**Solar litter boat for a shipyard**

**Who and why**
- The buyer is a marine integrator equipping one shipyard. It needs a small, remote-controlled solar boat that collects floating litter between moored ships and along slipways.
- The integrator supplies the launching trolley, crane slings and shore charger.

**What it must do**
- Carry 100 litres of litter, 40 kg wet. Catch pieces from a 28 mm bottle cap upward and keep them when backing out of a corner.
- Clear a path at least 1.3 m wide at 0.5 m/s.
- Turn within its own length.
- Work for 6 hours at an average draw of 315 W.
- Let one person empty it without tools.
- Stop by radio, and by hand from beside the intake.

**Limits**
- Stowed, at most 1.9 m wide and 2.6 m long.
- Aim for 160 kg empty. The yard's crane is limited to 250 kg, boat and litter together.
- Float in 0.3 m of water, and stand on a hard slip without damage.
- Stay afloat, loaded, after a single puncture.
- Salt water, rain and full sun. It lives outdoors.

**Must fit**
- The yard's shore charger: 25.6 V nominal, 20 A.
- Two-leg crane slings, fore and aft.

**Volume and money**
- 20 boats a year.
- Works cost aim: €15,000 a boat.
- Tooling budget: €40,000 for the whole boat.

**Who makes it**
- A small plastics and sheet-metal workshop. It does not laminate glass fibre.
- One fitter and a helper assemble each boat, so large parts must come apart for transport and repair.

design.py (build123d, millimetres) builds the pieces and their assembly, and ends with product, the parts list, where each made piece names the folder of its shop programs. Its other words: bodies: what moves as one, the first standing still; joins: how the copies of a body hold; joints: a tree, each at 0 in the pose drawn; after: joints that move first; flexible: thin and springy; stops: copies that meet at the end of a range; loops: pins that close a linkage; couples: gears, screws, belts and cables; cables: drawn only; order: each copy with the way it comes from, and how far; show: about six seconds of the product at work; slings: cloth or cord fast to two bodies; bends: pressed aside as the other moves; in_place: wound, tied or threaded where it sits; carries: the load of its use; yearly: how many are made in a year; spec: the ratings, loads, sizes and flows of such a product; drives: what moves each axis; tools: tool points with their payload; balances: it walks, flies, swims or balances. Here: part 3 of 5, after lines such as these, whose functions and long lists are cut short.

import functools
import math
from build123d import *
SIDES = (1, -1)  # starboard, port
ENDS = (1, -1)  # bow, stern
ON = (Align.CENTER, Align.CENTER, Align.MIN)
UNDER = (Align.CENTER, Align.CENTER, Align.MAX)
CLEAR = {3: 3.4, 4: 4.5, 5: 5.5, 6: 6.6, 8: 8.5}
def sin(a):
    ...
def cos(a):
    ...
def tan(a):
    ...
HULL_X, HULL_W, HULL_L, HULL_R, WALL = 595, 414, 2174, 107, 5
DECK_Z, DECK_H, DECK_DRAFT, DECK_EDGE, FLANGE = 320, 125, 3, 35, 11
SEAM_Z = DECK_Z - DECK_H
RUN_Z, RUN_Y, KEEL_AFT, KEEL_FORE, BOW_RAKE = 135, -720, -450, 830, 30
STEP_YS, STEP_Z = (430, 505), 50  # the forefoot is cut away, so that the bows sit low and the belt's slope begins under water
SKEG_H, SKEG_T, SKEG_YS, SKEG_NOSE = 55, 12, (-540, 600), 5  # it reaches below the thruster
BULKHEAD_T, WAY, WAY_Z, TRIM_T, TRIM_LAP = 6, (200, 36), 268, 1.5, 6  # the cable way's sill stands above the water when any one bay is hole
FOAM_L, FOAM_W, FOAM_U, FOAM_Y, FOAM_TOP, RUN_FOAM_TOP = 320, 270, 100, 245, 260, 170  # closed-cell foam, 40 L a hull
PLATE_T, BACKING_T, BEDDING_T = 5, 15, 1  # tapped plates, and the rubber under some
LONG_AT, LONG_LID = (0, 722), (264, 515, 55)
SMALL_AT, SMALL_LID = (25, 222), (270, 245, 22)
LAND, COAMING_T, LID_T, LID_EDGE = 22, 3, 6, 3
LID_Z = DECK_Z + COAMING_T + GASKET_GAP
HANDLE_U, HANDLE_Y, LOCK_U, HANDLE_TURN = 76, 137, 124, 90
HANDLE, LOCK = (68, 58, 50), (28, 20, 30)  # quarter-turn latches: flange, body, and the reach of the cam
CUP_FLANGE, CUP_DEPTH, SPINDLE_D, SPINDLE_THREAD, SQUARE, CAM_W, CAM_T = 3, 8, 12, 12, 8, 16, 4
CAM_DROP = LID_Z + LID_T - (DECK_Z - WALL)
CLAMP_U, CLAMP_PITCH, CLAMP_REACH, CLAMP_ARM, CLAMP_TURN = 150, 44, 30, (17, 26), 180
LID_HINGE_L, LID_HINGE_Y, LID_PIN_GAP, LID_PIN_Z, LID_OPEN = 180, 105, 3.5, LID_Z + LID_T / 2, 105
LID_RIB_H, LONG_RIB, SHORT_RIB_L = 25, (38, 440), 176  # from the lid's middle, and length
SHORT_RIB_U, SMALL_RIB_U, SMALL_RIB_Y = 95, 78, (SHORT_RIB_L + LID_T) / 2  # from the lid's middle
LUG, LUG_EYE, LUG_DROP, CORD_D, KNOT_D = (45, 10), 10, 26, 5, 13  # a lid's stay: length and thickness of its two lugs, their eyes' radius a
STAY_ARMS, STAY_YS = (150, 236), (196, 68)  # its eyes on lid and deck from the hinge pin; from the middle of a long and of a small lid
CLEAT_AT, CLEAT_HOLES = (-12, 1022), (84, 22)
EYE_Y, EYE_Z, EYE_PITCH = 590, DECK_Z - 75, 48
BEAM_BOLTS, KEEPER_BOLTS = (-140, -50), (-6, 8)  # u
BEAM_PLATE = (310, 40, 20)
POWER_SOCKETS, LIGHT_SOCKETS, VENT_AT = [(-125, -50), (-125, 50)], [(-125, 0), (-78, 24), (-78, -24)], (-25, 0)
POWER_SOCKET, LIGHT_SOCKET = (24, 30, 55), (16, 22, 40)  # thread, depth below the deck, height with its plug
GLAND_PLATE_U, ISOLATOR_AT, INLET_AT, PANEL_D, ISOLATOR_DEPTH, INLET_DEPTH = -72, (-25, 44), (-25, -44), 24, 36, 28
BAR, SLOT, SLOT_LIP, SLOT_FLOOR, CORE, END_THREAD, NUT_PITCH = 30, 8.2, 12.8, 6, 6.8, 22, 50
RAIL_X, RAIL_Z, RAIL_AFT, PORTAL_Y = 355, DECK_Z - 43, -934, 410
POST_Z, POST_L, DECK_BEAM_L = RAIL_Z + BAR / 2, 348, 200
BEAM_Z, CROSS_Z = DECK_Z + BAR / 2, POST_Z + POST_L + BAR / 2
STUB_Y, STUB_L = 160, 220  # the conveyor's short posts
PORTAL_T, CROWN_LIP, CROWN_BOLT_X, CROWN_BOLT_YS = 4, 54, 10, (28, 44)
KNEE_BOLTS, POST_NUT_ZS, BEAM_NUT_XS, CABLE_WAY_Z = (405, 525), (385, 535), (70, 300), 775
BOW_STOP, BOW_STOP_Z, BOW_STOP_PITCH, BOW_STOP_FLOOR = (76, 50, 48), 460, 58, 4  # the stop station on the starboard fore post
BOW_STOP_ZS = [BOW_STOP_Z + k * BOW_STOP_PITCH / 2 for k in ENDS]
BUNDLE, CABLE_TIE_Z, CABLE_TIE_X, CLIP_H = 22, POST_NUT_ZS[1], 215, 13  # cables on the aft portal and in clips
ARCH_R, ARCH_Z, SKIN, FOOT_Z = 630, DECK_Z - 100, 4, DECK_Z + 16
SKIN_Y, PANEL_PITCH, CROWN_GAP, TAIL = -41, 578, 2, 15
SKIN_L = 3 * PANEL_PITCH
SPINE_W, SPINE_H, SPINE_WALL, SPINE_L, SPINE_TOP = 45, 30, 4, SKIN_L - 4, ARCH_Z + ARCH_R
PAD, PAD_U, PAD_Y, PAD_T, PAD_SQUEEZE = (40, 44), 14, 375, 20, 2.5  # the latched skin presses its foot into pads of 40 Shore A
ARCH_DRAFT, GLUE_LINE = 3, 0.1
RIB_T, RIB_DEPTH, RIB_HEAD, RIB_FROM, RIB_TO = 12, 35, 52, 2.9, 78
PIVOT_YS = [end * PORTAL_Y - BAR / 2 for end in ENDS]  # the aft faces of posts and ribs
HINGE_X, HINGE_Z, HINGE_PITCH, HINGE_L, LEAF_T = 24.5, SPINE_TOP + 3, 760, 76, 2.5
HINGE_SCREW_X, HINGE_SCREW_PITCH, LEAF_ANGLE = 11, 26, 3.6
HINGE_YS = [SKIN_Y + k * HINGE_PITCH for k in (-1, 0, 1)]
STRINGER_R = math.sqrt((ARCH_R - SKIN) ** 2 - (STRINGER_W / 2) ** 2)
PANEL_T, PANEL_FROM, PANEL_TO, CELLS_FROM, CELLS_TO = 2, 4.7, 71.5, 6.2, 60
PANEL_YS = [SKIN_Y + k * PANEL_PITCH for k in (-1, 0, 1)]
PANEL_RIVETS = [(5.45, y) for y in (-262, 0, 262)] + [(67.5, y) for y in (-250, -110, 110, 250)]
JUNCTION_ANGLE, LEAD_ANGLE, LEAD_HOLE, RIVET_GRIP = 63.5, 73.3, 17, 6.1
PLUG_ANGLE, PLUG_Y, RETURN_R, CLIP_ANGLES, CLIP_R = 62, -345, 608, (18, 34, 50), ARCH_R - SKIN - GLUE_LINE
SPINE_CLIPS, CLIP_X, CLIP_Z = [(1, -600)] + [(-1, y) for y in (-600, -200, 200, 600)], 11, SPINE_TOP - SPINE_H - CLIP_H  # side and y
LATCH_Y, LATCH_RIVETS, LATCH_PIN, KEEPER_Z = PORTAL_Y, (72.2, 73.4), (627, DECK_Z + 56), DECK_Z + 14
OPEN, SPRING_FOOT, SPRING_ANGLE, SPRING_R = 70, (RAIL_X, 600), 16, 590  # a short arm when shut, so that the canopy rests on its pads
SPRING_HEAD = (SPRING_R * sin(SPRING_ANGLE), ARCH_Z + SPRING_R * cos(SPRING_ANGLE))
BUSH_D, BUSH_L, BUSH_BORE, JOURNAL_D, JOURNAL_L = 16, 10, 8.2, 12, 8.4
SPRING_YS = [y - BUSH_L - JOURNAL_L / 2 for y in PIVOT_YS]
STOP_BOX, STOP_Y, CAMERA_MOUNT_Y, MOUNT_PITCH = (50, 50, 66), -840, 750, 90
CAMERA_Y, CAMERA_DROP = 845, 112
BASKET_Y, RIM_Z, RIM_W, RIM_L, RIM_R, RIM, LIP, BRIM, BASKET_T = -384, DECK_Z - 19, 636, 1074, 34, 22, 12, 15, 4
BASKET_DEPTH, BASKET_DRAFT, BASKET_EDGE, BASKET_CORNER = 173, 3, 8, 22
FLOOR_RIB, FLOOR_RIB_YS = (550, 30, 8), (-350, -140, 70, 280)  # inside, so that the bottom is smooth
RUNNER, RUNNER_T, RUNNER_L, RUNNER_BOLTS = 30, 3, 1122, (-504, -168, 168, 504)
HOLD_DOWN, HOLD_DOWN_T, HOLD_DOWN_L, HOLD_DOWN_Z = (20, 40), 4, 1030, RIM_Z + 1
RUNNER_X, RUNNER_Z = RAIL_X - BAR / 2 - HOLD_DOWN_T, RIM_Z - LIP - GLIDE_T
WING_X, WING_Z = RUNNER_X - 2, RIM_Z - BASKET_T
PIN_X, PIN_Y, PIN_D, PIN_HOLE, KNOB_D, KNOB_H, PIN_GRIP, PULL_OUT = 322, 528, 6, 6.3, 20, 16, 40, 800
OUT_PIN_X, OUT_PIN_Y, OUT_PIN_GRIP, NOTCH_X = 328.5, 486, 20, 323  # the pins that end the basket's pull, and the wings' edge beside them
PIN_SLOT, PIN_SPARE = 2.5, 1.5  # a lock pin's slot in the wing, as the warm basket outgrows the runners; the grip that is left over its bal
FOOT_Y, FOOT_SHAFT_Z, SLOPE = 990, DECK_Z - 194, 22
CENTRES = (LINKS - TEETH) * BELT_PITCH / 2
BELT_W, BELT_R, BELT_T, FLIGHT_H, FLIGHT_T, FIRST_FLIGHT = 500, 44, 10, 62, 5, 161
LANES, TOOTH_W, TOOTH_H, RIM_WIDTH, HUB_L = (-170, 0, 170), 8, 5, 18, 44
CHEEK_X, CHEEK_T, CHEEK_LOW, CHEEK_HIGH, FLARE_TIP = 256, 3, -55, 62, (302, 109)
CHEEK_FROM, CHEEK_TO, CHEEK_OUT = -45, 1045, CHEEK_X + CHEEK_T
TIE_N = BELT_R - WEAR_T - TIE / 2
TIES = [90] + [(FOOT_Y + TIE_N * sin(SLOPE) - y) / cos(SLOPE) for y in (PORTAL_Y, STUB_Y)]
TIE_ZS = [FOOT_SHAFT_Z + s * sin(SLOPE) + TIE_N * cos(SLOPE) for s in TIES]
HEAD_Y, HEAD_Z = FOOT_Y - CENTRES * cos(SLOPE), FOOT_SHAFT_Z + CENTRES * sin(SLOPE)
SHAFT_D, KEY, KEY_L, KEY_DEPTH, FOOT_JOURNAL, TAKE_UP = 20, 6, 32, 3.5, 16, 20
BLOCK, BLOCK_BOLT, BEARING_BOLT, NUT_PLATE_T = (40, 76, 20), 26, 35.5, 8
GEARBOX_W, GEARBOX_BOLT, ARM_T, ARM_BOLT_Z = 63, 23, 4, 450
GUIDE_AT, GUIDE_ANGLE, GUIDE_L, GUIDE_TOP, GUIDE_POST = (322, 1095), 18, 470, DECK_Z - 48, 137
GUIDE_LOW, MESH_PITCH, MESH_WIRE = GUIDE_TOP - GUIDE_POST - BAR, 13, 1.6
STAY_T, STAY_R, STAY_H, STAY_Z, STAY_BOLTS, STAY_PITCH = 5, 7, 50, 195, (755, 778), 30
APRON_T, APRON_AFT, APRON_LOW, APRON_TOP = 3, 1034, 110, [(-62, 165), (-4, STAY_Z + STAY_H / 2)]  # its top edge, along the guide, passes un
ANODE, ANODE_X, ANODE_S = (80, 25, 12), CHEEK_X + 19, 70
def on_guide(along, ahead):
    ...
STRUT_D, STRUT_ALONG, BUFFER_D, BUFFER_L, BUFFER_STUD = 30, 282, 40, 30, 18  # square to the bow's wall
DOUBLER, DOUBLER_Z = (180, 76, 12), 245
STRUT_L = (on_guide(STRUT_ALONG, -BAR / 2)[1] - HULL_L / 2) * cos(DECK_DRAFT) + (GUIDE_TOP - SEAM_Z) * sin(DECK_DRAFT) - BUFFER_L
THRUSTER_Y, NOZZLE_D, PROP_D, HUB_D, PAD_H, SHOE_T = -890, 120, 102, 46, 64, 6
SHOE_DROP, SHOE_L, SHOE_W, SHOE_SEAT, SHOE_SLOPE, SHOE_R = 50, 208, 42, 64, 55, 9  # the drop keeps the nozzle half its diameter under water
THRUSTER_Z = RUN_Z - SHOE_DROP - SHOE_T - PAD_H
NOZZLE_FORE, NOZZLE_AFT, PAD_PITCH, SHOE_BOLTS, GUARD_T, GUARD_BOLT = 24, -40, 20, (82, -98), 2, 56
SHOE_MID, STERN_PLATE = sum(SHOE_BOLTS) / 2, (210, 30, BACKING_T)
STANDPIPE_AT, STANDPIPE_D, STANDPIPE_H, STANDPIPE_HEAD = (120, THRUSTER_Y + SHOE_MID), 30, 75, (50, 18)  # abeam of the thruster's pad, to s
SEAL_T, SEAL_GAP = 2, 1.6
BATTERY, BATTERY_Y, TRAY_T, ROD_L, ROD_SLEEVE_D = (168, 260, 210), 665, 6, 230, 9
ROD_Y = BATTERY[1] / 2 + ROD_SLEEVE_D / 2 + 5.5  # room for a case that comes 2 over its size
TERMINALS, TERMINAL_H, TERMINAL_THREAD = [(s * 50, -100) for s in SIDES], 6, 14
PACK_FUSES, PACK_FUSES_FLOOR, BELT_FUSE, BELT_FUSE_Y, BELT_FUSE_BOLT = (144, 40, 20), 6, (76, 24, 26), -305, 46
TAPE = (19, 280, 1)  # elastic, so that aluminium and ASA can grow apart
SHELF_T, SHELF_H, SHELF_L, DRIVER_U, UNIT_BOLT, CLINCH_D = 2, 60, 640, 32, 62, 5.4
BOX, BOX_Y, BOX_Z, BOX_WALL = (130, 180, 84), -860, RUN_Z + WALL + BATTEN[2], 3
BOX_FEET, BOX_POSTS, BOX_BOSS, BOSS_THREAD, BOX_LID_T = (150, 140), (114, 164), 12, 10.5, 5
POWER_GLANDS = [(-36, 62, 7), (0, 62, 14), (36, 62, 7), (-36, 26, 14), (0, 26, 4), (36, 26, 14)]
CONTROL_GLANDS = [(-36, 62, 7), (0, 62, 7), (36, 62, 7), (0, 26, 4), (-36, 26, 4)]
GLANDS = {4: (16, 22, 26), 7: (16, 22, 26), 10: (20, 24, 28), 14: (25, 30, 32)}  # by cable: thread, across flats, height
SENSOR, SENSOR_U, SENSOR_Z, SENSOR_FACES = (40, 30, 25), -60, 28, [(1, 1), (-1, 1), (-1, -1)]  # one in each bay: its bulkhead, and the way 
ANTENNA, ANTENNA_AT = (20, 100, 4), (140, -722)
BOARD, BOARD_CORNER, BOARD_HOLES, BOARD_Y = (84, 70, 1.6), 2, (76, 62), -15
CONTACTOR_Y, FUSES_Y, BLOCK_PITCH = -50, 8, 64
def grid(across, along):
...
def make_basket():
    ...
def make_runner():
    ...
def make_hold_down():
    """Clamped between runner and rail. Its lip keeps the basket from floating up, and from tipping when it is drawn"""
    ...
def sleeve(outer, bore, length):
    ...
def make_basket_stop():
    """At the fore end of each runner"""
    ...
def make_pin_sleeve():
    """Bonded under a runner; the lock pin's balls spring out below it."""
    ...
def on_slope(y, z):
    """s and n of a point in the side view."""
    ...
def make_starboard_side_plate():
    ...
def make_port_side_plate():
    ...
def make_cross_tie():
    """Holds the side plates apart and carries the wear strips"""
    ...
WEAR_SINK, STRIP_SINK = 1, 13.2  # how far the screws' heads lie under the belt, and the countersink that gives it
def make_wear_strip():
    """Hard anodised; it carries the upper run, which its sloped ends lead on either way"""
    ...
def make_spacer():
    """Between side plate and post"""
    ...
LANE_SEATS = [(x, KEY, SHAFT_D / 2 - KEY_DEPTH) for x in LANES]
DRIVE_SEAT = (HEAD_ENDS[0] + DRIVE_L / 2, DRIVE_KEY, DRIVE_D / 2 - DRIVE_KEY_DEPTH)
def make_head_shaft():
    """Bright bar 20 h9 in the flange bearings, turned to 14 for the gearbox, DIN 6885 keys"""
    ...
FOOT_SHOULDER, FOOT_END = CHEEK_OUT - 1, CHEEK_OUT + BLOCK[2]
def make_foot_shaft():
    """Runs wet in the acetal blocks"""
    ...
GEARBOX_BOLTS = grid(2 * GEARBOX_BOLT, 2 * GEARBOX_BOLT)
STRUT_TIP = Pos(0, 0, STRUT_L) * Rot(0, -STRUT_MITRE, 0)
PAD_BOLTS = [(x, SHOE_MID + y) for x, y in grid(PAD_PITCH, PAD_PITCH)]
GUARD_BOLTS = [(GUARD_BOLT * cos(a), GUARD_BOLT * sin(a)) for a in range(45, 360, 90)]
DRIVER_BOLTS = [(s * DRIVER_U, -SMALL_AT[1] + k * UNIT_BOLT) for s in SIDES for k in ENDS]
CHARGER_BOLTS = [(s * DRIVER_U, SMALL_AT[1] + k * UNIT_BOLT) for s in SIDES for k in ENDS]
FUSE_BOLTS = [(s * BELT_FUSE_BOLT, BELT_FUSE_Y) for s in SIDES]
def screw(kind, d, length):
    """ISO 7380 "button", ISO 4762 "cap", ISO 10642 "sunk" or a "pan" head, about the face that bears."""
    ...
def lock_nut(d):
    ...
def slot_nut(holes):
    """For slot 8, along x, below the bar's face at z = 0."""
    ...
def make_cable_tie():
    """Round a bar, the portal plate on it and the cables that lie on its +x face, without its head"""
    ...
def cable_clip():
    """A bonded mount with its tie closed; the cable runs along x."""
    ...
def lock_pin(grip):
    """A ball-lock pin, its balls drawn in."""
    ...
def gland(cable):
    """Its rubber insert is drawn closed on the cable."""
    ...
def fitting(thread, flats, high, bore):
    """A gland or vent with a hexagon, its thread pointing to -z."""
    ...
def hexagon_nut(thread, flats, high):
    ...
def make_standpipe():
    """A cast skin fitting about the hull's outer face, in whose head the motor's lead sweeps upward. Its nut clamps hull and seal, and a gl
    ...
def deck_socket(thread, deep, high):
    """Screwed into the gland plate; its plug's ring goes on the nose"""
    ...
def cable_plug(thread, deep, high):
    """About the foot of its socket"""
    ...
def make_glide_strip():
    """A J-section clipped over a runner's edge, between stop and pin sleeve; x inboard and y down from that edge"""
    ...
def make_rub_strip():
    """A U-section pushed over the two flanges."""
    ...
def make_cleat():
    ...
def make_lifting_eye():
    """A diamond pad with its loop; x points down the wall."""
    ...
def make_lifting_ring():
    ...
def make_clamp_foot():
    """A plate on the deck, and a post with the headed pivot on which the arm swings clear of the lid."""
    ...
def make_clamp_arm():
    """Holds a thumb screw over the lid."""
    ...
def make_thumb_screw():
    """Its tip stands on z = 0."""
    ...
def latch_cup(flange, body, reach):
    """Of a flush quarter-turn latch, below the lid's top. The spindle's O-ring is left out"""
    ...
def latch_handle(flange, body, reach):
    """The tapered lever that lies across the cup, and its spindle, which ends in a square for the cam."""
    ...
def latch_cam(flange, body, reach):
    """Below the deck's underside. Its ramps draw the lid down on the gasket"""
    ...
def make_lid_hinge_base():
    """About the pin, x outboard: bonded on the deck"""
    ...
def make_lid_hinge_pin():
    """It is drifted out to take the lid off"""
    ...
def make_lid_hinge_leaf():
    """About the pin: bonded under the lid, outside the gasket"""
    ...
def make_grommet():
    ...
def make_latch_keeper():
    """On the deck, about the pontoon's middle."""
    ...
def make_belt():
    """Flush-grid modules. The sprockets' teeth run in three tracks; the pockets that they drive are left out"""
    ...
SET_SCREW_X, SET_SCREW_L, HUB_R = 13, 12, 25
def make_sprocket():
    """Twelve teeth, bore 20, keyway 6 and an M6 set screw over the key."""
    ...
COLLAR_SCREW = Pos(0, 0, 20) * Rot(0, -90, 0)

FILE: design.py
def make_pack_fuses():
    """Bolted on a battery's terminals, so that each of its three leads is fused where it starts."""
    with BuildPart() as block:
        add(small_unit(*PACK_FUSES))
        with Locations(*[(x, 0, PACK_FUSES[2]) for x, _ in TERMINALS]):
            CounterBoreHole(CLEAR[8] / 2, 7.5, PACK_FUSES[2] - PACK_FUSES_FLOOR)
    return block.part


def potted_unit(size, holes, d):
    """A block on a base with ears for its screws."""
    with BuildPart() as unit:
        add(drilled((max(size[0], 2 * holes[0][0] + 12), max(size[1], 2 * holes[0][1] + 12), 3), [(x, y, d) for x, y in holes]))
        with BuildSketch():
            RectangleRounded(*size[:2], 4)
        extrude(amount=size[2])
    return unit.part

def make_charger():
    return potted_unit((110, 100, 50), grid(2 * DRIVER_U, 2 * UNIT_BOLT), CLEAR[4])


def make_driver():
    return potted_unit((52, 100, 36), [(0, UNIT_BOLT), (0, -UNIT_BOLT)], CLEAR[4])


def make_contactor():
    return potted_unit((48, 40, 42), [(BLOCK_PITCH / 2, 0), (-BLOCK_PITCH / 2, 0)], CLEAR[4])


def make_fuse_block():
    return potted_unit((50, 36, 26), [(BLOCK_PITCH / 2, 0), (-BLOCK_PITCH / 2, 0)], CLEAR[4])


def make_belt_fuse():
    return potted_unit(BELT_FUSE, [(s * BELT_FUSE_BOLT, 0) for s in SIDES], CLEAR[4])


def small_unit(*size):
    with BuildPart() as unit:
        with BuildSketch():
            RectangleRounded(*size[:2], 3)
        extrude(amount=size[2])
    return unit.part


POWER_BOSSES = [(s * BLOCK_PITCH / 2, y) for y in (CONTACTOR_Y, FUSES_Y) for s in SIDES]
BOARD_BOSSES = [(x, BOARD_Y + y) for x, y in grid(*BOARD_HOLES)]


def enclosure(glands, bosses, thread):
    """Screwed down by ears outside its seal."""
    with BuildPart() as box:
        with BuildSketch():
            with GridLocations(0, BOX_FEET[1], 1, 2):
                SlotCenterToCenter(BOX_FEET[0], 18)
        extrude(amount=BOX_WALL)
        with BuildSketch():
            RectangleRounded(*BOX[:2], 8)
        extrude(amount=BOX[2])
        with BuildSketch(Plane.XY.offset(BOX_WALL)):
            RectangleRounded(BOX[0] - 2 * BOX_WALL, BOX[1] - 4 * BOX_WALL, 5)
            with Locations(*grid(*BOX_POSTS)):
                Circle(7, mode=Mode.SUBTRACT)
        extrude(amount=BOX[2], mode=Mode.SUBTRACT)
        with Locations(*bosses):
            Cylinder(thread + 1, BOX_BOSS, align=ON)
        with Locations(*[(x, y, BOX_BOSS) for x, y in bosses]):
            Hole(thread / 2, BOSS_THREAD)
        with Locations(*[(x, y, BOX[2]) for x, y in grid(*BOX_POSTS)]):
            Hole(2, 14)
        with Locations(*grid(*BOX_FEET)):
            Cylinder(CLEAR[4] / 2, 3 * BOX_WALL, mode=Mode.SUBTRACT)
        for u, z, d in glands:
            with Locations((u, BOX[1] / 2, z)):
                Cylinder(GLANDS[d][0] / 2, 6 * BOX_WALL, rotation=(90, 0, 0), mode=Mode.SUBTRACT)
    return box.part


def box_lid():
    return drilled((*BOX[:2], BOX_LID_T), [(x, y, CLEAR[4]) for x, y in grid(*BOX_POSTS)], 8)


def panel_unit(flange, high, body, deep):
    """Screwed into a plate by its own thread."""
    with BuildPart() as unit:
        Cylinder(flange / 2, 8, align=ON)
        Box(flange * 0.9, flange / 4, high, align=ON)
        Cylinder(body / 2, deep, align=UNDER)
    return unit.part


def mushroom():
    with BuildPart() as button:
        Cylinder(9, 5, align=ON)
        with Locations((0, 0, 4.5)):
            Cylinder(20, 10, align=ON)
        fillet(button.edges().group_by(Axis.Z)[-1], 5)
    return button.part


def make_stop_button():
    """A sealed station below z = 0, its mushroom facing aft; the reset button is on its underside"""
    with BuildPart() as station:
        with Locations((0, 0, -3)):
            add(drilled((40, MOUNT_PITCH + 14, 3), [(0, k * MOUNT_PITCH / 2, CLEAR[4]) for k in ENDS]))
        Box(*STOP_BOX, align=UNDER)
        with Locations(Pos(0, -STOP_BOX[1] / 2, -42) * Rot(90, 0, 0)):
            add(mushroom())
        with Locations((0, 0, -STOP_BOX[2])):
            Cylinder(14, 4, align=UNDER)
            Cylinder(11, 7, align=UNDER)
    return station.part


def make_bow_stop_button():
    """A sealed station on z = 0, within an arm's length of the belt's foot. Its screws lie outside its seal"""
    with BuildPart() as station:
        add(small_unit(*BOW_STOP))
        with Locations(*[(k * BOW_STOP_PITCH / 2, 0, BOW_STOP[2]) for k in ENDS]):
            CounterBoreHole(CLEAR[6] / 2, 5.75, BOW_STOP[2] - BOW_STOP_FLOOR)
        with Locations((0, 0, BOW_STOP[2])):
            add(mushroom())
    return station.part


def make_camera():
    """A pendant camera below z = 0 that looks at the water ahead of the belt."""
    reach = CAMERA_Y - CAMERA_MOUNT_Y
    middle = (reach - MOUNT_PITCH / 2) / 2
    with BuildPart() as camera:
        with Locations((0, middle, -3)):
            add(drilled((40, reach + MOUNT_PITCH / 2 + 30, 3), [(0, k * MOUNT_PITCH / 2 - middle, CLEAR[4]) for k in ENDS]))
        with Locations((0, reach, 0)):
            Cylinder(12, CAMERA_DROP + 6, align=UNDER)
        with Locations(Pos(0, reach, -CAMERA_DROP) * Rot(-160, 0, 0)):
            Cone(20, 31, 52, align=ON)
            with Locations(*[(s * 24, 0, 16) for s in SIDES]):
                Cylinder(3.5, 8, rotation=(0, 90, 0), mode=Mode.SUBTRACT)  # the sunk screws that set its tilt
    return camera.part


# ---------------------------------------------------------------- where the copies lie

UP, DOWN, FORE, AFT = (0, 0, 1), (0, 0, -1), (0, 1, 0), (0, -1, 0)


def facing(at, z=UP, x=None):
    return Location(Plane(at, x_dir=x, z_dir=z))


def hull(s, u, y, z):
    return s * (HULL_X + u), y, z


def on_hull(s, u, y, z):
    """On pontoon s, with x pointing outboard."""
    return Pos(*hull(s, u, y, z)) * Rot(0, 0, 90 - 90 * s)


def on_both(spots, z, turn=Pos()):
    return [on_hull(s, u, y, z) * turn for s in SIDES for u, y in spots]


def on_arch(s, angle, y, r=ARCH_R):
    return Pos(0, y, ARCH_Z) * Rot(0, 0, 90 - 90 * s) * radial(angle, 0, r)


def on_cheek(s, out, up_slope, n):
    """On a side plate, with z pointing outboard and x along the slope."""
    return CONVEYOR * facing((s * out, -up_slope, n), (s, 0, 0), FORE)


def guide(s, along, ahead, z):
    x, y = on_guide(along, ahead)
    return s * x, y, z


def guide_way(s, along=1, ahead=0):
    return s * (along * cos(GUIDE_ANGLE) - ahead * sin(GUIDE_ANGLE)), along * sin(GUIDE_ANGLE) + ahead * cos(GUIDE_ANGLE), 0


def spring_at(s, y, end):
    dx, dz = s * (SPRING_HEAD[0] - SPRING_FOOT[0]), SPRING_HEAD[1] - SPRING_FOOT[1]
    return facing((s * end[0], y, end[1]), (dx, 0, dz), (dz, 0, -dx))


def pair(places, z, pitch=NUT_PITCH):
    """The two screws of each double slot nut."""
    return [at * Pos(k * pitch / 2, 0, z) for at in places for k in ENDS]


FLIP = Rot(180, 0, 0)
CONVEYOR = Pos(0, FOOT_Y, FOOT_SHAFT_Z) * Rot(-SLOPE, 0, 0)
SHAFTS = [CONVEYOR * Pos(0, -CENTRES, 0), CONVEYOR]
DECKS = [on_hull(s, 0, 0, SEAM_Z) for s in SIDES]
TUBS = [Pos(s * HULL_X, 0, SEAM_Z) for s in SIDES]
THRUSTERS = [Pos(s * HULL_X, THRUSTER_Y, THRUSTER_Z) for s in SIDES]
GUARDS = [at * Pos(0, y, 0) * Rot(-90 * end, 0, 0) for at in THRUSTERS for y, end in zip((NOZZLE_FORE, NOZZLE_AFT), ENDS)]
POWER_BOX, CONTROL_BOX = BOXES = [Pos(s * HULL_X, BOX_Y, BOX_Z) for s in SIDES]
UNDER_DECK, FLOOR_Z = DECK_Z - WALL, WALL + TAPE[2]
SHELF_Z, TRAY_Z = FLOOR_Z + SHELF_H, FLOOR_Z + STEP_Z
BATTERY_Z = TRAY_Z + TRAY_T
TERMINAL_Z = BATTERY_Z + BATTERY[2] + TERMINAL_H
LONGS, SMALLS = ([(at[0], end * at[1]) for end in ENDS] for at in (LONG_AT, SMALL_AT))
LID_PINS = [at[0] - lid[0] / 2 - LID_PIN_GAP for at, lid in ((LONG_AT, LONG_LID), (SMALL_AT, SMALL_LID))]
LID_HINGES = on_both([(LID_PINS[0], y + k * LID_HINGE_Y) for _, y in LONGS for k in ENDS] + [(LID_PINS[1], y) for _, y in SMALLS], LID_PIN_Z)
STAYS = [on_hull(s, pin, end * (at[1] + y), LID_PIN_Z) * Rot(90, 0, 0) for s in SIDES for pin, at, y in zip(LID_PINS, (LONG_AT, SMALL_AT), STAY_YS) for end in ENDS]
HANDLES, LOCKS = on_both([(HANDLE_U, y) for y in CLAMP_YS], LID_Z + LID_T), on_both([(LOCK_U, y) for _, y in SMALLS], LID_Z + LID_T)
CLAMPS = on_both([(CLAMP_U, y) for y in CLAMP_YS], DECK_Z)
EYE_PADS = [deck * eye for deck in DECKS for eye in EYES]
BASKET = Pos(0, BASKET_Y, RIM_Z)
BASKET_PADS = [BASKET * eye for eye in BASKET_EYES]
PORTAL_YS = [end * PORTAL_Y + BAR / 2 for end in ENDS]  # the fore faces of the portals
POST_NUTS = [facing((s * RAIL_X, y, z), FORE, UP) for s in SIDES for y in PORTAL_YS for z in POST_NUT_ZS]
BEAM_NUTS = [facing((s * x, y, CROSS_Z), FORE, (1, 0, 0)) for s in SIDES for y in PORTAL_YS for x in BEAM_NUT_XS]
STOP_NUTS = [facing((RAIL_X, PORTAL_YS[0], z), FORE, UP) for z in BOW_STOP_ZS]
STOP_LEAD_ZS = (BOW_STOP_Z - 18, BOW_STOP_Z + 4)
KNEE_SEATS = [facing((s * x, y - BAR, BEAM_Z), AFT) for s in SIDES for y in PORTAL_YS for x in KNEE_BOLTS]
GUIDE_ANODES = [facing(guide(s, GUIDE_L / 2, 0, GUIDE_LOW - BAR / 2), DOWN, guide_way(s)) for s in SIDES]
CHEEK_ANODES = [CONVEYOR * facing((s * ANODE_X, -ANODE_S, CHEEK_LOW - CHEEK_T / 2), DOWN, FORE) for s in SIDES]
STANDPIPES = [Pos(s * HULL_X + STANDPIPE_AT[0], STANDPIPE_AT[1], RUN_Z) for s in SIDES]
GUIDE_NUTS = [facing(guide(s, BAR / 2, -BAR / 2, STAY_Z), guide_way(s, 0, -1), UP) for s in SIDES]
RUNNER_NUTS = [facing((s * (RAIL_X - BAR / 2), BASKET_Y + y, RAIL_Z), (-s, 0, 0), FORE) for s in SIDES for y in RUNNER_BOLTS]
ARM_X = -RAIL_X - BAR / 2
ARM_NUT = facing((ARM_X, STUB_Y, ARM_BOLT_Z), (-1, 0, 0), UP)
POSTS = [(s * RAIL_X, y) for s in SIDES for y in (-PORTAL_Y, STUB_Y, PORTAL_Y)]
HANGERS = [(s, y, z) for s in SIDES for y, z in zip((PORTAL_Y, STUB_Y), TIE_ZS[1:])]
GUIDE_ENDS = (BAR / 2, GUIDE_L - BAR / 2)
PIVOTS = [facing((s * x, y, z), AFT) for s in SIDES for y in PIVOT_YS for x, z in (SPRING_FOOT, SPRING_HEAD)]
PIVOT_GRIPS = [BAR + PORTAL_T, RIB_T] * 4
BEARING_BOLTS = [(s, CENTRES + k * BEARING_BOLT, 0) for s in SIDES for k in ENDS]
STAY_SPOTS = [(s, *on_slope(y, STAY_Z)) for s in SIDES for y in STAY_BOLTS]
BLOCK_BOLTS = [(s, 0, k * BLOCK_BOLT) for s in SIDES for k in ENDS]
PANELS = [Pos(0, y, ARCH_Z) * Rot(0, 0, 90 - 90 * s) for s in SIDES for y in PANEL_YS]
HINGES = [Pos(s * HINGE_X, y, HINGE_Z) * Rot(0, 0, 90 - 90 * s) for s in SIDES for y in HINGE_YS]
LATCHES = [Pos(s * LATCH_PIN[0], end * LATCH_Y, LATCH_PIN[1]) * Rot(0, 0, 90 - 90 * s) for s in SIDES for end in ENDS]
BOW_SEAM, STERN_SEAM = Pos(0, SKIN_Y + SKIN_L / 2 + GLUE_LINE, ARCH_Z), Pos(0, SKIN_Y - SKIN_L / 2 - GLUE_LINE, ARCH_Z) * Rot(0, 0, 180)
WASHER, WIDE_WASHER, EYE_WASHER = 1.6, 2, 1.2
FRAME_SEATS = ([Pos(x, y, RAIL_Z - BAR / 2) * FLIP for x, y in POSTS] + [Pos(x, y, CROSS_Z + BAR / 2) for x, y in POSTS if y != STUB_Y]
               + [facing((s * (RAIL_X - BAR / 2), end * PORTAL_Y, BEAM_Z), (-s, 0, 0)) for s in SIDES for end in ENDS])
DECK_SEATS = on_both([(u, end * PORTAL_Y) for end in ENDS for u in BEAM_BOLTS], DECK_Z + BAR)
HANGER_SEATS = [facing((s * (RAIL_X + BAR / 2 + ARM_T * (s < 0 and y == STUB_Y)), y, z), (s, 0, 0)) for s, y, z in HANGERS]
LENGTHWISE = Rot(0, 0, 90)
ACROSS = Rot(90, 0, 0) * Pos(0, 0, -LID_T / 2)
STRUT_WAY = Vector(0, cos(DECK_DRAFT), sin(DECK_DRAFT))


def strut_at(s):
    ahead = Vector(guide_way(s, 0, 1))
    return facing(Vector(guide(s, STRUT_ALONG, -BAR / 2, GUIDE_TOP)) - STRUT_WAY * STRUT_L, STRUT_WAY, STRUT_WAY * ahead.dot(STRUT_WAY) - ahead)


def stay_loop(at):
    """Between its two eyes; the loop lies toward the middle of the hatch."""
    lid, deck = [(at * Pos(eye)).position for eye in STAY_EYES]
    return facing((lid + deck) / 2, (deck - lid).cross(Vector(0, -lid.Y, 0)), deck - lid)


def lifted(places, z):
    return [at * Pos(0, 0, z) for at in places]


PLACES = {
    "Hull tub": TUBS, "Deck": DECKS, "Rub strip": TUBS,
    "Skeg": [facing((s * HULL_X - SKEG_T / 2, 0, 0), (1, 0, 0), FORE) for s in SIDES],
    "Bulkhead": on_both([(0, end * PORTAL_Y) for end in ENDS], SEAM_Z, Pos(0, BULKHEAD_T / 2, 0) * Rot(90, 0, 0)),
    "Way trim": on_both([(0, end * PORTAL_Y) for end in ENDS], WAY_Z, Rot(90, 0, 0)),
    "Side foam": [facing((s * HULL_X, end * FOAM_Y, 0), (0, -k, 0), (k, 0, 0)) for s in SIDES for k in SIDES for end in ENDS],
    **{name: [facing((s * HULL_X, 0, 0), (1, 0, 0), FORE) for s in SIDES] for name in ("Bow foam", "Run foam")},
    "Bow doubler": [facing((s * HULL_X, HULL_L / 2 - WALL / cos(DECK_DRAFT) - (DOUBLER_Z - SEAM_Z) * tan(DECK_DRAFT), DOUBLER_Z), -STRUT_WAY, (1, 0, 0)) for s in SIDES],
    "Cleat plate": on_both([(CLEAT_AT[0], end * CLEAT_AT[1]) for end in ENDS], UNDER_DECK - BACKING_T),
    "Eye plate": lifted(EYE_PADS, -WALL - BACKING_T),
    "Hatch lug": [at * Pos(0, 0, -WALL - BACKING_T) * LENGTHWISE for at in CLAMPS],
    "Beam plate": on_both([(0, end * PORTAL_Y) for end in ENDS], UNDER_DECK - BEAM_PLATE[2]),
    "Gland gasket": on_both([(GLAND_PLATE_U, 0)], UNDER_DECK - BEDDING_T), "Gland plate": on_both([(GLAND_PLATE_U, 0)], UNDER_DECK - BEDDING_T - PLATE_T),
    "Stern gasket": on_both([(0, THRUSTER_Y + SHOE_MID)], RUN_Z + WALL, LENGTHWISE),
    "Stern plate": on_both([(0, THRUSTER_Y + SHOE_MID)], RUN_Z + WALL + BEDDING_T + BACKING_T, LENGTHWISE * FLIP),
    "Box batten": on_both([(k * BOX_FEET[0] / 2, BOX_Y) for k in SIDES], RUN_Z + WALL, LENGTHWISE),
    "Long coaming": on_both(LONGS, DECK_Z), "Small coaming": on_both(SMALLS, DECK_Z),
    "Long gasket": on_both(LONGS, DECK_Z + COAMING_T), "Small gasket": on_both(SMALLS, DECK_Z + COAMING_T),
    "Long lid": on_both(LONGS, LID_Z), "Small lid": on_both(SMALLS, LID_Z),
    "Lid hinge base": LID_HINGES, "Lid hinge leaf": LID_HINGES, "Lid hinge pin": LID_HINGES,
    "Stay lug": [at * Pos(eye) * Rot(0, turn, 0) * Pos(0, 0, -LUG[1] / 2) for at in STAYS for eye, turn in zip(STAY_EYES, (180, 0))], "Lid stay": [stay_loop(at) for at in STAYS],
    "Long lid rib": on_both([(u + k * LONG_RIB[0], y) for u, y in LONGS for k in SIDES], LID_Z, LENGTHWISE * ACROSS),
    "Small lid rib": (on_both([(u + SHORT_RIB_U, y) for u, y in LONGS] + [(u + SMALL_RIB_U, y) for u, y in SMALLS], LID_Z, LENGTHWISE * ACROSS)
                      + on_both([(u, y + k * SMALL_RIB_Y) for u, y in SMALLS for k in ENDS], LID_Z, ACROSS)),
    "Handle cup": HANDLES, "Hatch handle": HANDLES, "Handle cam": lifted(HANDLES, -CAM_DROP),
    "Lock cup": LOCKS, "Hatch lock": LOCKS, "Lock cam": lifted(LOCKS, -CAM_DROP),
    "Cam screw, nylon patch": [at * Pos(0, 0, -CAM_DROP - CAM_T) * FLIP for at in HANDLES + LOCKS],
    "Clamp foot": CLAMPS, "Clamp arm": CLAMPS,
    "Thumb screw": on_both([(CLAMP_U - CLAMP_REACH, y) for y in CLAMP_YS], LID_Z + LID_T),
    "Clamp screw": on_both(CLAMP_BOLTS, DECK_Z + 5),
    "Cleat": on_both([(CLEAT_AT[0], end * CLEAT_AT[1]) for end in ENDS], DECK_Z),
    "Cleat screw": on_both(CLEAT_BOLTS, DECK_Z + 4),
    "Lifting eye": EYE_PADS,
    "Lifting ring": [at * Pos(5.9, 0, 14.3) * Rot(0, -27, 0) * Pos(19, 0, 0) for at in EYE_PADS],
    "Eye screw": pair(EYE_PADS, 4, EYE_PITCH),
    **{name: on_both(POWER_SOCKETS, DECK_Z) for name in ("Power socket", "Power plug")}, **{name: on_both(LIGHT_SOCKETS, DECK_Z) for name in ("Light socket", "Light plug")},
    "Hull vent": on_both([VENT_AT], DECK_Z), "Isolator": on_both([ISOLATOR_AT], DECK_Z), "Charge socket": on_both([INLET_AT], DECK_Z),
    "Standpipe": STANDPIPES, "Standpipe seal": lifted(STANDPIPES, -SEAL_GAP), "Standpipe nut": lifted(STANDPIPES, WALL), "Thruster gland": lifted(STANDPIPES, STANDPIPE_H),
    "Latch keeper": on_both([(0, end * LATCH_Y) for end in ENDS], DECK_Z),
    "Keeper screw": on_both([(u, end * LATCH_Y) for end in ENDS for u in KEEPER_BOLTS], DECK_Z + 2),
    "Canopy pad": on_both([(PAD_U, end * PAD_Y) for end in ENDS], DECK_Z),

    "Rail": [facing((s * RAIL_X, RAIL_AFT, RAIL_Z), FORE, (1, 0, 0)) for s in SIDES],
    "Aft post": [Pos(s * RAIL_X, -PORTAL_Y, POST_Z) for s in SIDES],
    "Fore post": [Pos(s * RAIL_X, PORTAL_Y, POST_Z) for s in SIDES],
    "Conveyor post": [Pos(s * RAIL_X, STUB_Y, POST_Z) for s in SIDES],
    "Deck beam": [facing((s * (RAIL_X + BAR / 2), end * PORTAL_Y, BEAM_Z), (s, 0, 0), FORE) for s in SIDES for end in ENDS],
    "Cross beam": [facing((-RAIL_X - BAR / 2, end * PORTAL_Y, CROSS_Z), (1, 0, 0), FORE) for end in ENDS],
    "Portal plate": [Pos(0, y, 0) for y in PORTAL_YS], "Portal grommet": [facing((0, y + PORTAL_T, CABLE_WAY_Z), FORE) for y in PORTAL_YS],
    "Knee bolt": [at * Pos(0, 0, -BAR - PORTAL_T) * FLIP for at in KNEE_SEATS], "Knee washer": KNEE_SEATS, "Knee nut": lifted(KNEE_SEATS, WIDE_WASHER),
    "Spine": [Pos(0, 0, SPINE_TOP - SPINE_H / 2)],
    "Post nut": POST_NUTS, "Beam nut": BEAM_NUTS, "Guide nut": GUIDE_NUTS, "Slot nut": RUNNER_NUTS + [ARM_NUT] + STOP_NUTS,
    "Portal screw, thread lock": pair(POST_NUTS + BEAM_NUTS, PORTAL_T),
    "Spine screw, thread lock": [Pos(x, y, PORTAL_TOP - PORTAL_T) * FLIP for x, y in CROWN_BOLTS],
    "Frame washer": FRAME_SEATS, "Frame screw, thread lock": lifted(FRAME_SEATS, WIDE_WASHER),
    "Deck washer": DECK_SEATS, "Deck screw, nylon patch": lifted(DECK_SEATS, WIDE_WASHER),
    "Cable tie": [facing((s * x, PORTAL_T / 2 - PORTAL_Y, z), along, inward) for s in SIDES
                  for x, z, along, inward in ((RAIL_X, CABLE_TIE_Z, UP, (-s, 0, 0)), (CABLE_TIE_X, CROSS_Z, (1, 0, 0), DOWN))],
    "Spine clip": [facing((s * CLIP_X, y, PORTAL_TOP), DOWN, FORE) for s, y in SPINE_CLIPS],
    "Runner": [facing((s * RUNNER_X, BASKET_Y, RUNNER_Z), (0, -s, 0), (-s, 0, 0)) for s in SIDES],
    "Hold-down": [facing((s * (RAIL_X - BAR / 2), BASKET_Y, HOLD_DOWN_Z), (0, -s, 0), (-s, 0, 0)) for s in SIDES],
    "Glide strip": [facing((s * (RUNNER_X - RUNNER), BASKET_Y, RUNNER_Z), (0, -s, 0), (-s, 0, 0)) for s in SIDES],
    "Runner washer": lifted(RUNNER_NUTS, HOLD_DOWN_T + RUNNER_T), "Runner screw, thread lock": lifted(RUNNER_NUTS, HOLD_DOWN_T + RUNNER_T + WASHER),
    "Basket": [BASKET], "Basket rim": [BASKET],
    "Floor rib": [BASKET * facing((0, y - FLOOR_RIB[2] / 2, -BASKET_DEPTH), FORE, (1, 0, 0)) for y in FLOOR_RIB_YS],
    "Basket eye": BASKET_PADS, "Basket eye screw": pair(BASKET_PADS, 4, EYE_PITCH),
    "Basket eye washer": [at * FLIP for at in pair(BASKET_PADS, -BASKET_T, EYE_PITCH)], "Basket eye nut": [at * FLIP for at in pair(BASKET_PADS, -BASKET_T - EYE_WASHER, EYE_PITCH)],
    "Stop pin": [Pos(s * OUT_PIN_X, BASKET_Y - OUT_PIN_Y, HOLD_DOWN_Z) for s in SIDES],
    "Lock pin": [Pos(s * PIN_X, BASKET_Y - PIN_Y, WING_Z) for s in SIDES],
    "Pin sleeve": [Pos(s * PIN_X, BASKET_Y - PIN_Y, WING_Z - PIN_GRIP + PIN_SPARE) for s in SIDES],
    "Basket stop": [Pos(s * PIN_X, BASKET_Y + PIN_Y, RUNNER_Z) for s in SIDES],
    "Stop screw": [Pos(s * PIN_X, BASKET_Y + PIN_Y, RUNNER_Z + LIP) for s in SIDES],
    "Stop nut": [Pos(s * PIN_X, BASKET_Y + PIN_Y, RUNNER_Z - RUNNER_T) * FLIP for s in SIDES],

    "Starboard side plate": [CONVEYOR], "Port side plate": [CONVEYOR], "Belt": [CONVEYOR],
    "Cross tie": [CONVEYOR * Pos(0, -s, TIE_N) for s in TIES],
    "Tie screw, thread lock": [on_cheek(s, CHEEK_OUT, TIES[0], TIE_N) for s in SIDES],
    "Wear strip": [CONVEYOR * Pos(x, 0, BELT_R) for x in LANES],
    "Strip screw, thread lock": [CONVEYOR * Pos(x, -s, BELT_R - WEAR_SINK) for x in LANES for s in TIES],
    "Spacer": [facing((s * CHEEK_OUT, y, z), (s, 0, 0)) for s, y, z in HANGERS],
    "Hanger washer": HANGER_SEATS, "Hanger bolt, thread lock": lifted(HANGER_SEATS, WIDE_WASHER),
    "Head shaft": SHAFTS[:1], "Foot shaft": SHAFTS[1:],
    "Sprocket": [at * Pos(x, 0, 0) for at in SHAFTS for x in LANES],
    "Sprocket key": [at * Pos(x, 0, floor) for at in SHAFTS for x, _, floor in LANE_SEATS],
    "Set screw, nylon patch": [at * Pos(x + SET_SCREW_X, 0, floor + KEY + SET_SCREW_L) for at in SHAFTS for x, _, floor in LANE_SEATS],
    "Drive key": [SHAFTS[0] * Pos(DRIVE_SEAT[0], 0, DRIVE_SEAT[2])],
    "Bearing housing": [on_cheek(s, CHEEK_OUT, CENTRES, 0) for s in SIDES],
    "Bearing ring": [on_cheek(s, CHEEK_OUT, CENTRES, 0) for s in SIDES],
    "Collar screw": [on_cheek(s, CHEEK_OUT, CENTRES, 0) * COLLAR_SCREW * Pos(0, 0, SHAFT_D / 2 + 5) for s in SIDES],
    "Foot bearing": [on_cheek(s, CHEEK_OUT, 0, 0) for s in SIDES],
    "Bearing bolt": [on_cheek(s, CHEEK_X, *at) * FLIP for s, *at in BEARING_BOLTS],
    "Bearing washer": [on_cheek(s, CHEEK_OUT + 8, *at) for s, *at in BEARING_BOLTS],
    "Stay bolt, thread lock": [on_cheek(s, CHEEK_OUT + STAY_T, *at) for s, *at in STAY_SPOTS],
    "Take-up bolt, nylon patch": [on_cheek(s, FOOT_END + WASHER, *at) for s, *at in BLOCK_BOLTS],
    "Take-up washer": [on_cheek(s, FOOT_END, *at) for s, *at in BLOCK_BOLTS],
    "Bearing nut": [on_cheek(s, CHEEK_OUT + 8 + WASHER, *at) for s, *at in BEARING_BOLTS],
    "Stay plate": [facing((s * (CHEEK_X - NUT_PLATE_T), sum(STAY_BOLTS) / 2, STAY_Z), (s, 0, 0), FORE) for s in SIDES],
    "Take-up plate": [on_cheek(s, CHEEK_X - NUT_PLATE_T, 0, 0) for s in SIDES],
    "Gearmotor": [Pos(ARM_X, HEAD_Y, HEAD_Z)], "Gearmotor output": [SHAFTS[0] * Pos(ARM_X, 0, 0)],
    "Torque arm": [facing((ARM_X - ARM_T, HEAD_Y, HEAD_Z), (1, 0, 0), FORE)],
    "Arm screw, thread lock": [facing((ARM_X - ARM_T, HEAD_Y + y, HEAD_Z + z), (-1, 0, 0)) for y, z in GEARBOX_BOLTS] + [ARM_NUT * Pos(0, 0, ARM_T)],

    "Guide bar": [facing(guide(s, 0, 0, z), guide_way(s), guide_way(s, 0, 1)) for s in SIDES for z in (GUIDE_LOW, GUIDE_TOP)],
    "Guide post": [facing(guide(s, along, 0, GUIDE_LOW + BAR / 2), UP, guide_way(s)) for s in SIDES for along in GUIDE_ENDS],
    "Guide mesh": [facing(guide(s, GUIDE_L / 2, 0, (GUIDE_LOW + GUIDE_TOP) / 2), guide_way(s, 0, 1), guide_way(s)) for s in SIDES],
    # The heads lie inside the bars' slots; the key reaches them through the cross holes.
    "Guide screw, thread lock": [facing(guide(s, along, 0, z - k * SLOT_LIP), (0, 0, k)) for s in SIDES for along in GUIDE_ENDS for z, k in ((GUIDE_LOW, -1), (GUIDE_TOP, 1))],

    "End cap": [facing(guide(s, along, 0, z), guide_way(s, k), UP) for s in SIDES for along, k in ((0, -1), (GUIDE_L, 1)) for z in (GUIDE_LOW, GUIDE_TOP)],
    "Guide stay": [Pos(0, 0, STAY_Z) * Rot(0, 90 - 90 * s, 0) for s in SIDES],
    "Starboard apron": [Pos()], "Port apron": [Pos()],
    "Stay screw, thread lock": pair(GUIDE_NUTS, APRON_T + STAY_T, STAY_PITCH),
    "Guide strut": [strut_at(s) for s in SIDES], "Strut screw": [strut_at(s) * STRUT_TIP * Pos(0, 0, BAR) for s in SIDES],
    "Strut buffer": [strut_at(s) * Pos(0, 0, -BUFFER_L) for s in SIDES],
    "Anode": GUIDE_ANODES + CHEEK_ANODES, "Anode slot nut": GUIDE_ANODES, "Anode screw": pair(GUIDE_ANODES, ANODE[2]),
    "Anode bolt": pair(CHEEK_ANODES, ANODE[2]), "Anode nut": [at * FLIP for at in pair(CHEEK_ANODES, -CHEEK_T)],

    "Starboard skin": [Pos(0, 0, ARCH_Z)], "Port skin": [Pos(0, 0, ARCH_Z)],
    "Starboard bow arch": [BOW_SEAM], "Port bow arch": [BOW_SEAM], "Starboard stern arch": [STERN_SEAM], "Port stern arch": [STERN_SEAM],
    "Seam strap": [Pos(0, SKIN_Y + end * SKIN_L / 2, ARCH_Z) * Rot(0, 0, 90 - 90 * s) for s in SIDES for end in ENDS],
    "Rib": [facing((0, y + (1 + s) * RIB_T / 2, ARCH_Z), (0, -s, 0), (s, 0, 0)) for s in SIDES for y in PIVOT_YS],
    "Stringer": [on_arch(s, LEAF_ANGLE, SKIN_Y, STRINGER_R) for s in SIDES],
    "Solar panel": PANELS, "Solar cells": PANELS, "Junction box": PANELS,
    "Panel rivet": [on_arch(s, a, y + dy, ARCH_R + PANEL_T) for s in SIDES for y in PANEL_YS for a, dy in PANEL_RIVETS],
    "Grommet": [on_arch(s, LEAD_ANGLE, y) for s in SIDES for y in PANEL_YS],
    "String plug": [on_arch(s, PLUG_ANGLE, PLUG_Y, ARCH_R - SKIN - 0.12) for s in SIDES],
    "Canopy clip": [on_arch(s, a, PLUG_Y, CLIP_R) * FLIP for s in SIDES for a in CLIP_ANGLES],
    "Fixed leaf": HINGES, "Moving leaf": HINGES,
    "Spine hinge screw": [Pos(s * HINGE_SCREW_X, y, SPINE_TOP + LEAF_T) for s in SIDES for y in HINGE_SCREW_YS],
    "Canopy hinge screw": [on_arch(s, LEAF_ANGLE, y, ARCH_R + LEAF_T) for s in SIDES for y in HINGE_SCREW_YS],
    "Latch base": LATCHES, "Latch lever": LATCHES, "Latch bail": LATCHES,
    "Latch rivet": [on_arch(s, a, end * LATCH_Y, ARCH_R + 2) for s in SIDES for end in ENDS for a in LATCH_RIVETS],
    "Gas spring rod": [spring_at(s, y, SPRING_FOOT) for s in SIDES for y in SPRING_YS], "Gas spring tube": [spring_at(s, y, SPRING_HEAD) for s in SIDES for y in SPRING_YS],
    "Spring lock": [spring_at(s, SPRING_YS[1], SPRING_FOOT) for s in SIDES],
    "Pivot bush": PIVOTS,
    "Pivot washer": [at * Pos(0, 0, z) for at, grip in zip(PIVOTS, PIVOT_GRIPS) for z in (BUSH_L + JOURNAL_L, -grip - WASHER)],
    "Post pivot bolt": [at * Pos(0, 0, BUSH_L + JOURNAL_L + WASHER) for at in PIVOTS[0::2]],
    "Rib pivot bolt": [at * Pos(0, 0, BUSH_L + JOURNAL_L + WASHER) for at in PIVOTS[1::2]],
    "Pivot nut": [at * Pos(0, 0, -grip - WASHER) * FLIP for at, grip in zip(PIVOTS, PIVOT_GRIPS)],
    "Stop button": [Pos(0, STOP_Y, SPINE_TOP - SPINE_H)], "Camera": [Pos(0, CAMERA_MOUNT_Y, SPINE_TOP - SPINE_H)],
    "Bow stop button": [facing((RAIL_X, PORTAL_YS[0] + PORTAL_T, BOW_STOP_Z), FORE, UP)], "Bow stop screw, nylon patch": lifted(STOP_NUTS, PORTAL_T + BOW_STOP_FLOOR),
    "Post clip": [facing((RAIL_X + BAR / 2, STUB_Y, z), (1, 0, 0), FORE) for z in STOP_LEAD_ZS],
    "Mount screw": [Pos(0, y, SPINE_TOP - SPINE_H - 3) * FLIP for y in MOUNT_YS],

    "Thruster nozzle": THRUSTERS, "Thruster base": THRUSTERS, "Thruster nose": THRUSTERS, "Thruster stator": THRUSTERS, "Thruster rotor": THRUSTERS,
    "Thruster bearing": [at * end for at in THRUSTERS for end in (Pos(0, 16, 0), Pos(0, -14, 0) * Rot(0, 0, 180))],
    "Right propeller": THRUSTERS[:1], "Left propeller": THRUSTERS[1:],
    "Inlet guard": GUARDS, "Guard screw": [at * Pos(x, y, GUARD_T) for at in GUARDS for x, y in GUARD_BOLTS],
    "Thruster shoe": [at * Pos(0, 0, PAD_H + SHOE_T + SHOE_DROP) for at in THRUSTERS],
    "Pad screw": [at * Pos(x, y, PAD_H + SHOE_T - 0.22) for at in THRUSTERS for x, y in PAD_BOLTS],
    "Shoe screw, nylon patch": [at * Pos(0, y, PAD_H + SHOE_DROP) * FLIP for at in THRUSTERS for y in SHOE_BOLTS],

    "Foam tape": on_both([(s * 60, BATTERY_Y) for s in SIDES], STEP_Z + WALL) + on_both(grid(162, SHELF_L / 2), WALL),
    "Battery tray": on_both([(0, BATTERY_Y)], TRAY_Z), "Battery": [Pos(s * HULL_X, BATTERY_Y, BATTERY_Z) for s in SIDES],
    "Battery clamp": on_both([(0, BATTERY_Y)], BATTERY_Z + BATTERY[2]),
    "Battery rod, nylon patch": on_both([(0, BATTERY_Y + k * ROD_Y) for k in ENDS], TRAY_Z + ROD_L),
    "Rod sleeve": on_both([(0, BATTERY_Y + k * ROD_Y) for k in ENDS], BATTERY_Z),
    "Battery washer": on_both([(0, BATTERY_Y + k * ROD_Y) for k in ENDS], BATTERY_Z + BATTERY[2] + PLATE_T),
    "Battery nut": on_both([(0, BATTERY_Y + k * ROD_Y) for k in ENDS], BATTERY_Z + BATTERY[2] + PLATE_T + WASHER),
    "Pack fuses": [Pos(s * HULL_X, BATTERY_Y + TERMINALS[0][1], TERMINAL_Z) for s in SIDES],
    "Terminal screw": on_both([(u, BATTERY_Y + y) for u, y in TERMINALS], TERMINAL_Z + PACK_FUSES_FLOOR),
    "Shelf": [Pos(s * HULL_X, 0, FLOOR_Z) for s in SIDES],
    "Shelf nut": on_both(CHARGER_BOLTS + DRIVER_BOLTS + FUSE_BOLTS, SHELF_Z - SHELF_T, FLIP),
    "Charger": on_both([(0, SMALL_AT[1])], SHELF_Z),
    "Thruster driver": on_both([(DRIVER_U, -SMALL_AT[1])], SHELF_Z), "Belt driver": [on_hull(-1, -DRIVER_U, -SMALL_AT[1], SHELF_Z)],
    "Belt fuse": [on_hull(-1, 0, BELT_FUSE_Y, SHELF_Z)],
    "Shelf screw, thread lock": [on_hull(s, u, y, SHELF_Z + 3) for s in SIDES for u, y in CHARGER_BOLTS + DRIVER_BOLTS + FUSE_BOLTS * (s < 0) if s < 0 or u > 0 or y > 0],
    "Bilge sensor": [facing(hull(s, SENSOR_U, end * PORTAL_Y + way * BULKHEAD_T / 2, SENSOR_Z), (0, way, 0), (1, 0, 0)) for s in SIDES for end, way in SENSOR_FACES],
    "Power box": [POWER_BOX], "Control box": [CONTROL_BOX],
    "Power box lid": [POWER_BOX * Pos(0, 0, BOX[2])], "Control box lid": [CONTROL_BOX * Pos(0, 0, BOX[2])],
    **{name: [box * facing((u, BOX[1] / 2, z), FORE) for box, glands in zip(BOXES, (POWER_GLANDS, CONTROL_GLANDS)) for u, z, d in glands if d == cable]
       for name, cable in (("Large box gland", 14), ("Small box gland", 7), ("Sensor gland", 4))},
    "Box screw": [box * Pos(x, y, BOX_WALL) for box in BOXES for x, y in grid(*BOX_FEET)],
    "Lid screw": [box * Pos(x, y, BOX[2] + BOX_LID_T) for box in BOXES for x, y in grid(*BOX_POSTS)],
    "Contactor": [POWER_BOX * Pos(0, CONTACTOR_Y, BOX_BOSS)], "Fuse block": [POWER_BOX * Pos(0, FUSES_Y, BOX_BOSS)],
    "Block screw": [POWER_BOX * Pos(x, y, BOX_BOSS + 3) for x, y in POWER_BOSSES],
    "Control board": [CONTROL_BOX * Pos(0, BOARD_Y, BOX_BOSS)],
    "Board screw": [CONTROL_BOX * Pos(x, y, BOX_BOSS + BOARD[2]) for x, y in BOARD_BOSSES],
    "Radio receiver": [CONTROL_BOX * Pos(0, -68, BOX_WALL)], "Antenna": [on_hull(-1, *ANTENNA_AT, UNDER_DECK - ANTENNA[2])],
}


ON_SKEGS = Vector(0, 0, SKEG_H)  # from the floor to the hull bottoms, from which the named heights are taken


def fitted(name, piece):
    return [Pos(ON_SKEGS) * at * piece for at in PLACES[name]]


if __name__ == "__main__":
    assembly = Compound(children=[
        *fitted("Hull tub", make_hull_tub()),  # Hull tub
        *fitted("Deck", make_deck()),  # Deck
        *fitted("Rub strip", make_rub_strip()),  # Rub strip
        *fitted("Bulkhead", make_bulkhead()),  # Bulkhead
        *fitted("Way trim", make_way_trim()),  # Way trim
        *fitted("Side foam", make_side_foam()),  # Side foam
        *fitted("Bow foam", make_bow_foam()),  # Bow foam
        *fitted("Run foam", make_run_foam()),  # Run foam
        *fitted("Cleat plate", make_cleat_plate()),  # Cleat plate
        *fitted("Eye plate", make_eye_plate()),  # Eye plate
        *fitted("Beam plate", make_beam_plate()),  # Beam plate
        *fitted("Bow doubler", make_bow_doubler()),  # Bow doubler
        *fitted("Hatch lug", make_hatch_lug()),  # Hatch lug
        *fitted("Box batten", make_box_batten()),  # Box batten
        *fitted("Gland plate", make_gland_plate()),  # Gland plate
        *fitted("Stern plate", make_stern_plate()),  # Stern plate
        *fitted("Gland gasket", make_gland_gasket()),  # Gland gasket
        *fitted("Stern gasket", make_stern_gasket()),  # Stern gasket
        *fitted("Long coaming", make_long_coaming()),  # Long coaming
        *fitted("Small coaming", make_small_coaming()),  # Small coaming
        *fitted("Long gasket", make_long_gasket()),  # Long gasket
        *fitted("Small gasket", make_small_gasket()),  # Small gasket
        *fitted("Long lid", make_long_lid()),  # Long lid
        *fitted("Small lid", make_small_lid()),  # Small lid
        *fitted("Lid hinge base", make_lid_hinge_base()),  # Lid hinge base
        *fitted("Lid hinge leaf", make_lid_hinge_leaf()),  # Lid hinge leaf
        *fitted("Lid hinge pin", make_lid_hinge_pin()),  # Lid hinge pin
        *fitted("Stay lug", make_stay_lug()),  # Stay lug
        *fitted("Lid stay", make_lid_stay()),  # Lid stay
        *fitted("Long lid rib", make_long_lid_rib()),  # Long lid rib
        *fitted("Small lid rib", make_small_lid_rib()),  # Small lid rib
        *fitted("Handle cup", latch_cup(*HANDLE)),  # Handle cup
        *fitted("Hatch handle", latch_handle(*HANDLE)),  # Hatch handle
        *fitted("Handle cam", latch_cam(*HANDLE)),  # Handle cam
        *fitted("Lock cup", latch_cup(*LOCK)),  # Lock cup
        *fitted("Hatch lock", latch_handle(*LOCK)),  # Hatch lock
        *fitted("Lock cam", latch_cam(*LOCK)),  # Lock cam
        *fitted("Cam screw, nylon patch", screw("button", 5, 10)),  # Cam screw, nylon patch
        *fitted("Clamp foot", make_clamp_foot()),  # Clamp foot
        *fitted("Clamp arm", make_clamp_arm()),  # Clamp arm
        *fitted("Thumb screw", make_thumb_screw()),  # Thumb screw
        *fitted("Clamp screw", screw("button", 5, 16)),  # Clamp screw
        *fitted("Cleat", make_cleat()),  # Cleat
        *fitted("Cleat screw", screw("sunk", 5, 16)),  # Cleat screw
        *fitted("Lifting eye", make_lifting_eye()),  # Lifting eye
        *fitted("Lifting ring", make_lifting_ring()),  # Lifting ring
        *fitted("Eye screw", screw("sunk", 5, 16)),  # Eye screw
        *fitted("Power socket", deck_socket(*POWER_SOCKET)),  # Power socket
        *fitted("Power plug", cable_plug(*POWER_SOCKET)),  # Power plug
        *fitted("Light socket", deck_socket(*LIGHT_SOCKET)),  # Light socket
        *fitted("Light plug", cable_plug(*LIGHT_SOCKET)),  # Light plug
        *fitted("Hull vent", fitting(12, 17, 10, 0)),  # Hull vent
        *fitted("Standpipe", make_standpipe()),  # Standpipe
        *fitted("Standpipe seal", sleeve(STANDPIPE_HEAD[0], STANDPIPE_D, SEAL_T)),  # Standpipe seal
        *fitted("Standpipe nut", hexagon_nut(STANDPIPE_D, 41, 8)),  # Standpipe nut
        *fitted("Thruster gland", gland(10)),  # Thruster gland
        *fitted("Latch keeper", make_latch_keeper()),  # Latch keeper
        *fitted("Keeper screw", screw("button", 4, 12)),  # Keeper screw
        *fitted("Canopy pad", make_canopy_pad()),  # Canopy pad
        *fitted("Rail", make_rail()),  # Rail
        *fitted("Aft post", make_aft_post()),  # Aft post
        *fitted("Fore post", make_fore_post()),  # Fore post
        *fitted("Conveyor post", make_conveyor_post()),  # Conveyor post
        *fitted("Deck beam", make_deck_beam()),  # Deck beam
        *fitted("Cross beam", make_cross_beam()),  # Cross beam
        *fitted("Portal plate", make_portal_plate()),  # Portal plate
        *fitted("Portal grommet", make_grommet()),  # Portal grommet
        *fitted("Knee bolt", screw("button", 8, 50)),  # Knee bolt
        *fitted("Knee washer", sleeve(24, 8.4, WIDE_WASHER)),  # Knee washer
        *fitted("Knee nut", lock_nut(8)),  # Knee nut
        *fitted("Spine", make_spine()),  # Spine
        *fitted("Post nut", slot_nut((NUT_PITCH / 2, -NUT_PITCH / 2))),  # Post nut
        *fitted("Beam nut", slot_nut((NUT_PITCH / 2, -NUT_PITCH / 2))),  # Beam nut
        *fitted("Guide nut", slot_nut((STAY_PITCH / 2, -STAY_PITCH / 2))),  # Guide nut
        *fitted("Slot nut", slot_nut((0,))),  # Slot nut
        *fitted("Portal screw, thread lock", screw("button", 6, 12)),  # Portal screw, thread lock
        *fitted("Spine screw, thread lock", screw("button", 4, 10)),  # Spine screw, thread lock
        *fitted("Frame screw, thread lock", screw("button", 8, 45)),  # Frame screw, thread lock
        *fitted("Deck screw, nylon patch", screw("button", 8, 50)),  # Deck screw, nylon patch
        *fitted("Frame washer", sleeve(24, 8.4, WIDE_WASHER)),  # Frame washer
        *fitted("Deck washer", sleeve(24, 8.4, WIDE_WASHER)),  # Deck washer
        *fitted("Hanger washer", sleeve(24, 8.4, WIDE_WASHER)),  # Hanger washer
        *fitted("Cable tie", make_cable_tie()),  # Cable tie
        *fitted("Spine clip", cable_clip()),  # Spine clip
        *fitted("Canopy clip", cable_clip()),  # Canopy clip
        *fitted("Post clip", cable_clip()),  # Post clip
        *fitted("Runner", make_runner()),  # Runner
        *fitted("Hold-down", make_hold_down()),  # Hold-down
        *fitted("Glide strip", make_glide_strip()),  # Glide strip
        *fitted("Runner washer", sleeve(12, 6.4, WASHER)),  # Runner washer
        *fitted("Runner screw, thread lock", screw("button", 6, 16)),  # Runner screw, thread lock
        *fitted("Basket", make_basket()),  # Basket
        *fitted("Basket rim", make_basket_rim()),  # Basket rim
        *fitted("Floor rib", make_floor_rib()),  # Floor rib
        *fitted("Basket eye", make_lifting_eye()),  # Basket eye
        *fitted("Basket eye screw", screw("sunk", 5, 16)),  # Basket eye screw
        *fitted("Basket eye washer", sleeve(15, 5.3, EYE_WASHER)),  # Basket eye washer
        *fitted("Basket eye nut", lock_nut(5)),  # Basket eye nut
        *fitted("Lock pin", lock_pin(PIN_GRIP)),  # Lock pin
        *fitted("Stop pin", lock_pin(OUT_PIN_GRIP)),  # Stop pin
        *fitted("Pin sleeve", make_pin_sleeve()),  # Pin sleeve
        *fitted("Basket stop", make_basket_stop()),  # Basket stop
        *fitted("Stop screw", screw("button", 6, 25)),  # Stop screw
        *fitted("Stop nut", lock_nut(6)),  # Stop nut
        *fitted("Starboard side plate", make_starboard_side_plate()),  # Starboard side plate
        *fitted("Port side plate", make_port_side_plate()),  # Port side plate
        *fitted("Belt", make_belt()),  # Belt
        *fitted("Cross tie", make_cross_tie()),  # Cross tie
        *fitted("Tie screw, thread lock", screw("button", 8, 20)),  # Tie screw, thread lock
        *fitted("Wear strip", make_wear_strip()),  # Wear strip
        *fitted("Strip screw, thread lock", screw("sunk", 5, 25)),  # Strip screw, thread lock
        *fitted("Spacer", make_spacer()),  # Spacer
        *fitted("Hanger bolt, thread lock", screw("cap", 8, 130)),  # Hanger bolt, thread lock
        *fitted("Head shaft", make_head_shaft()),  # Head shaft
        *fitted("Foot shaft", make_foot_shaft()),  # Foot shaft
        *fitted("Sprocket", make_sprocket()),  # Sprocket
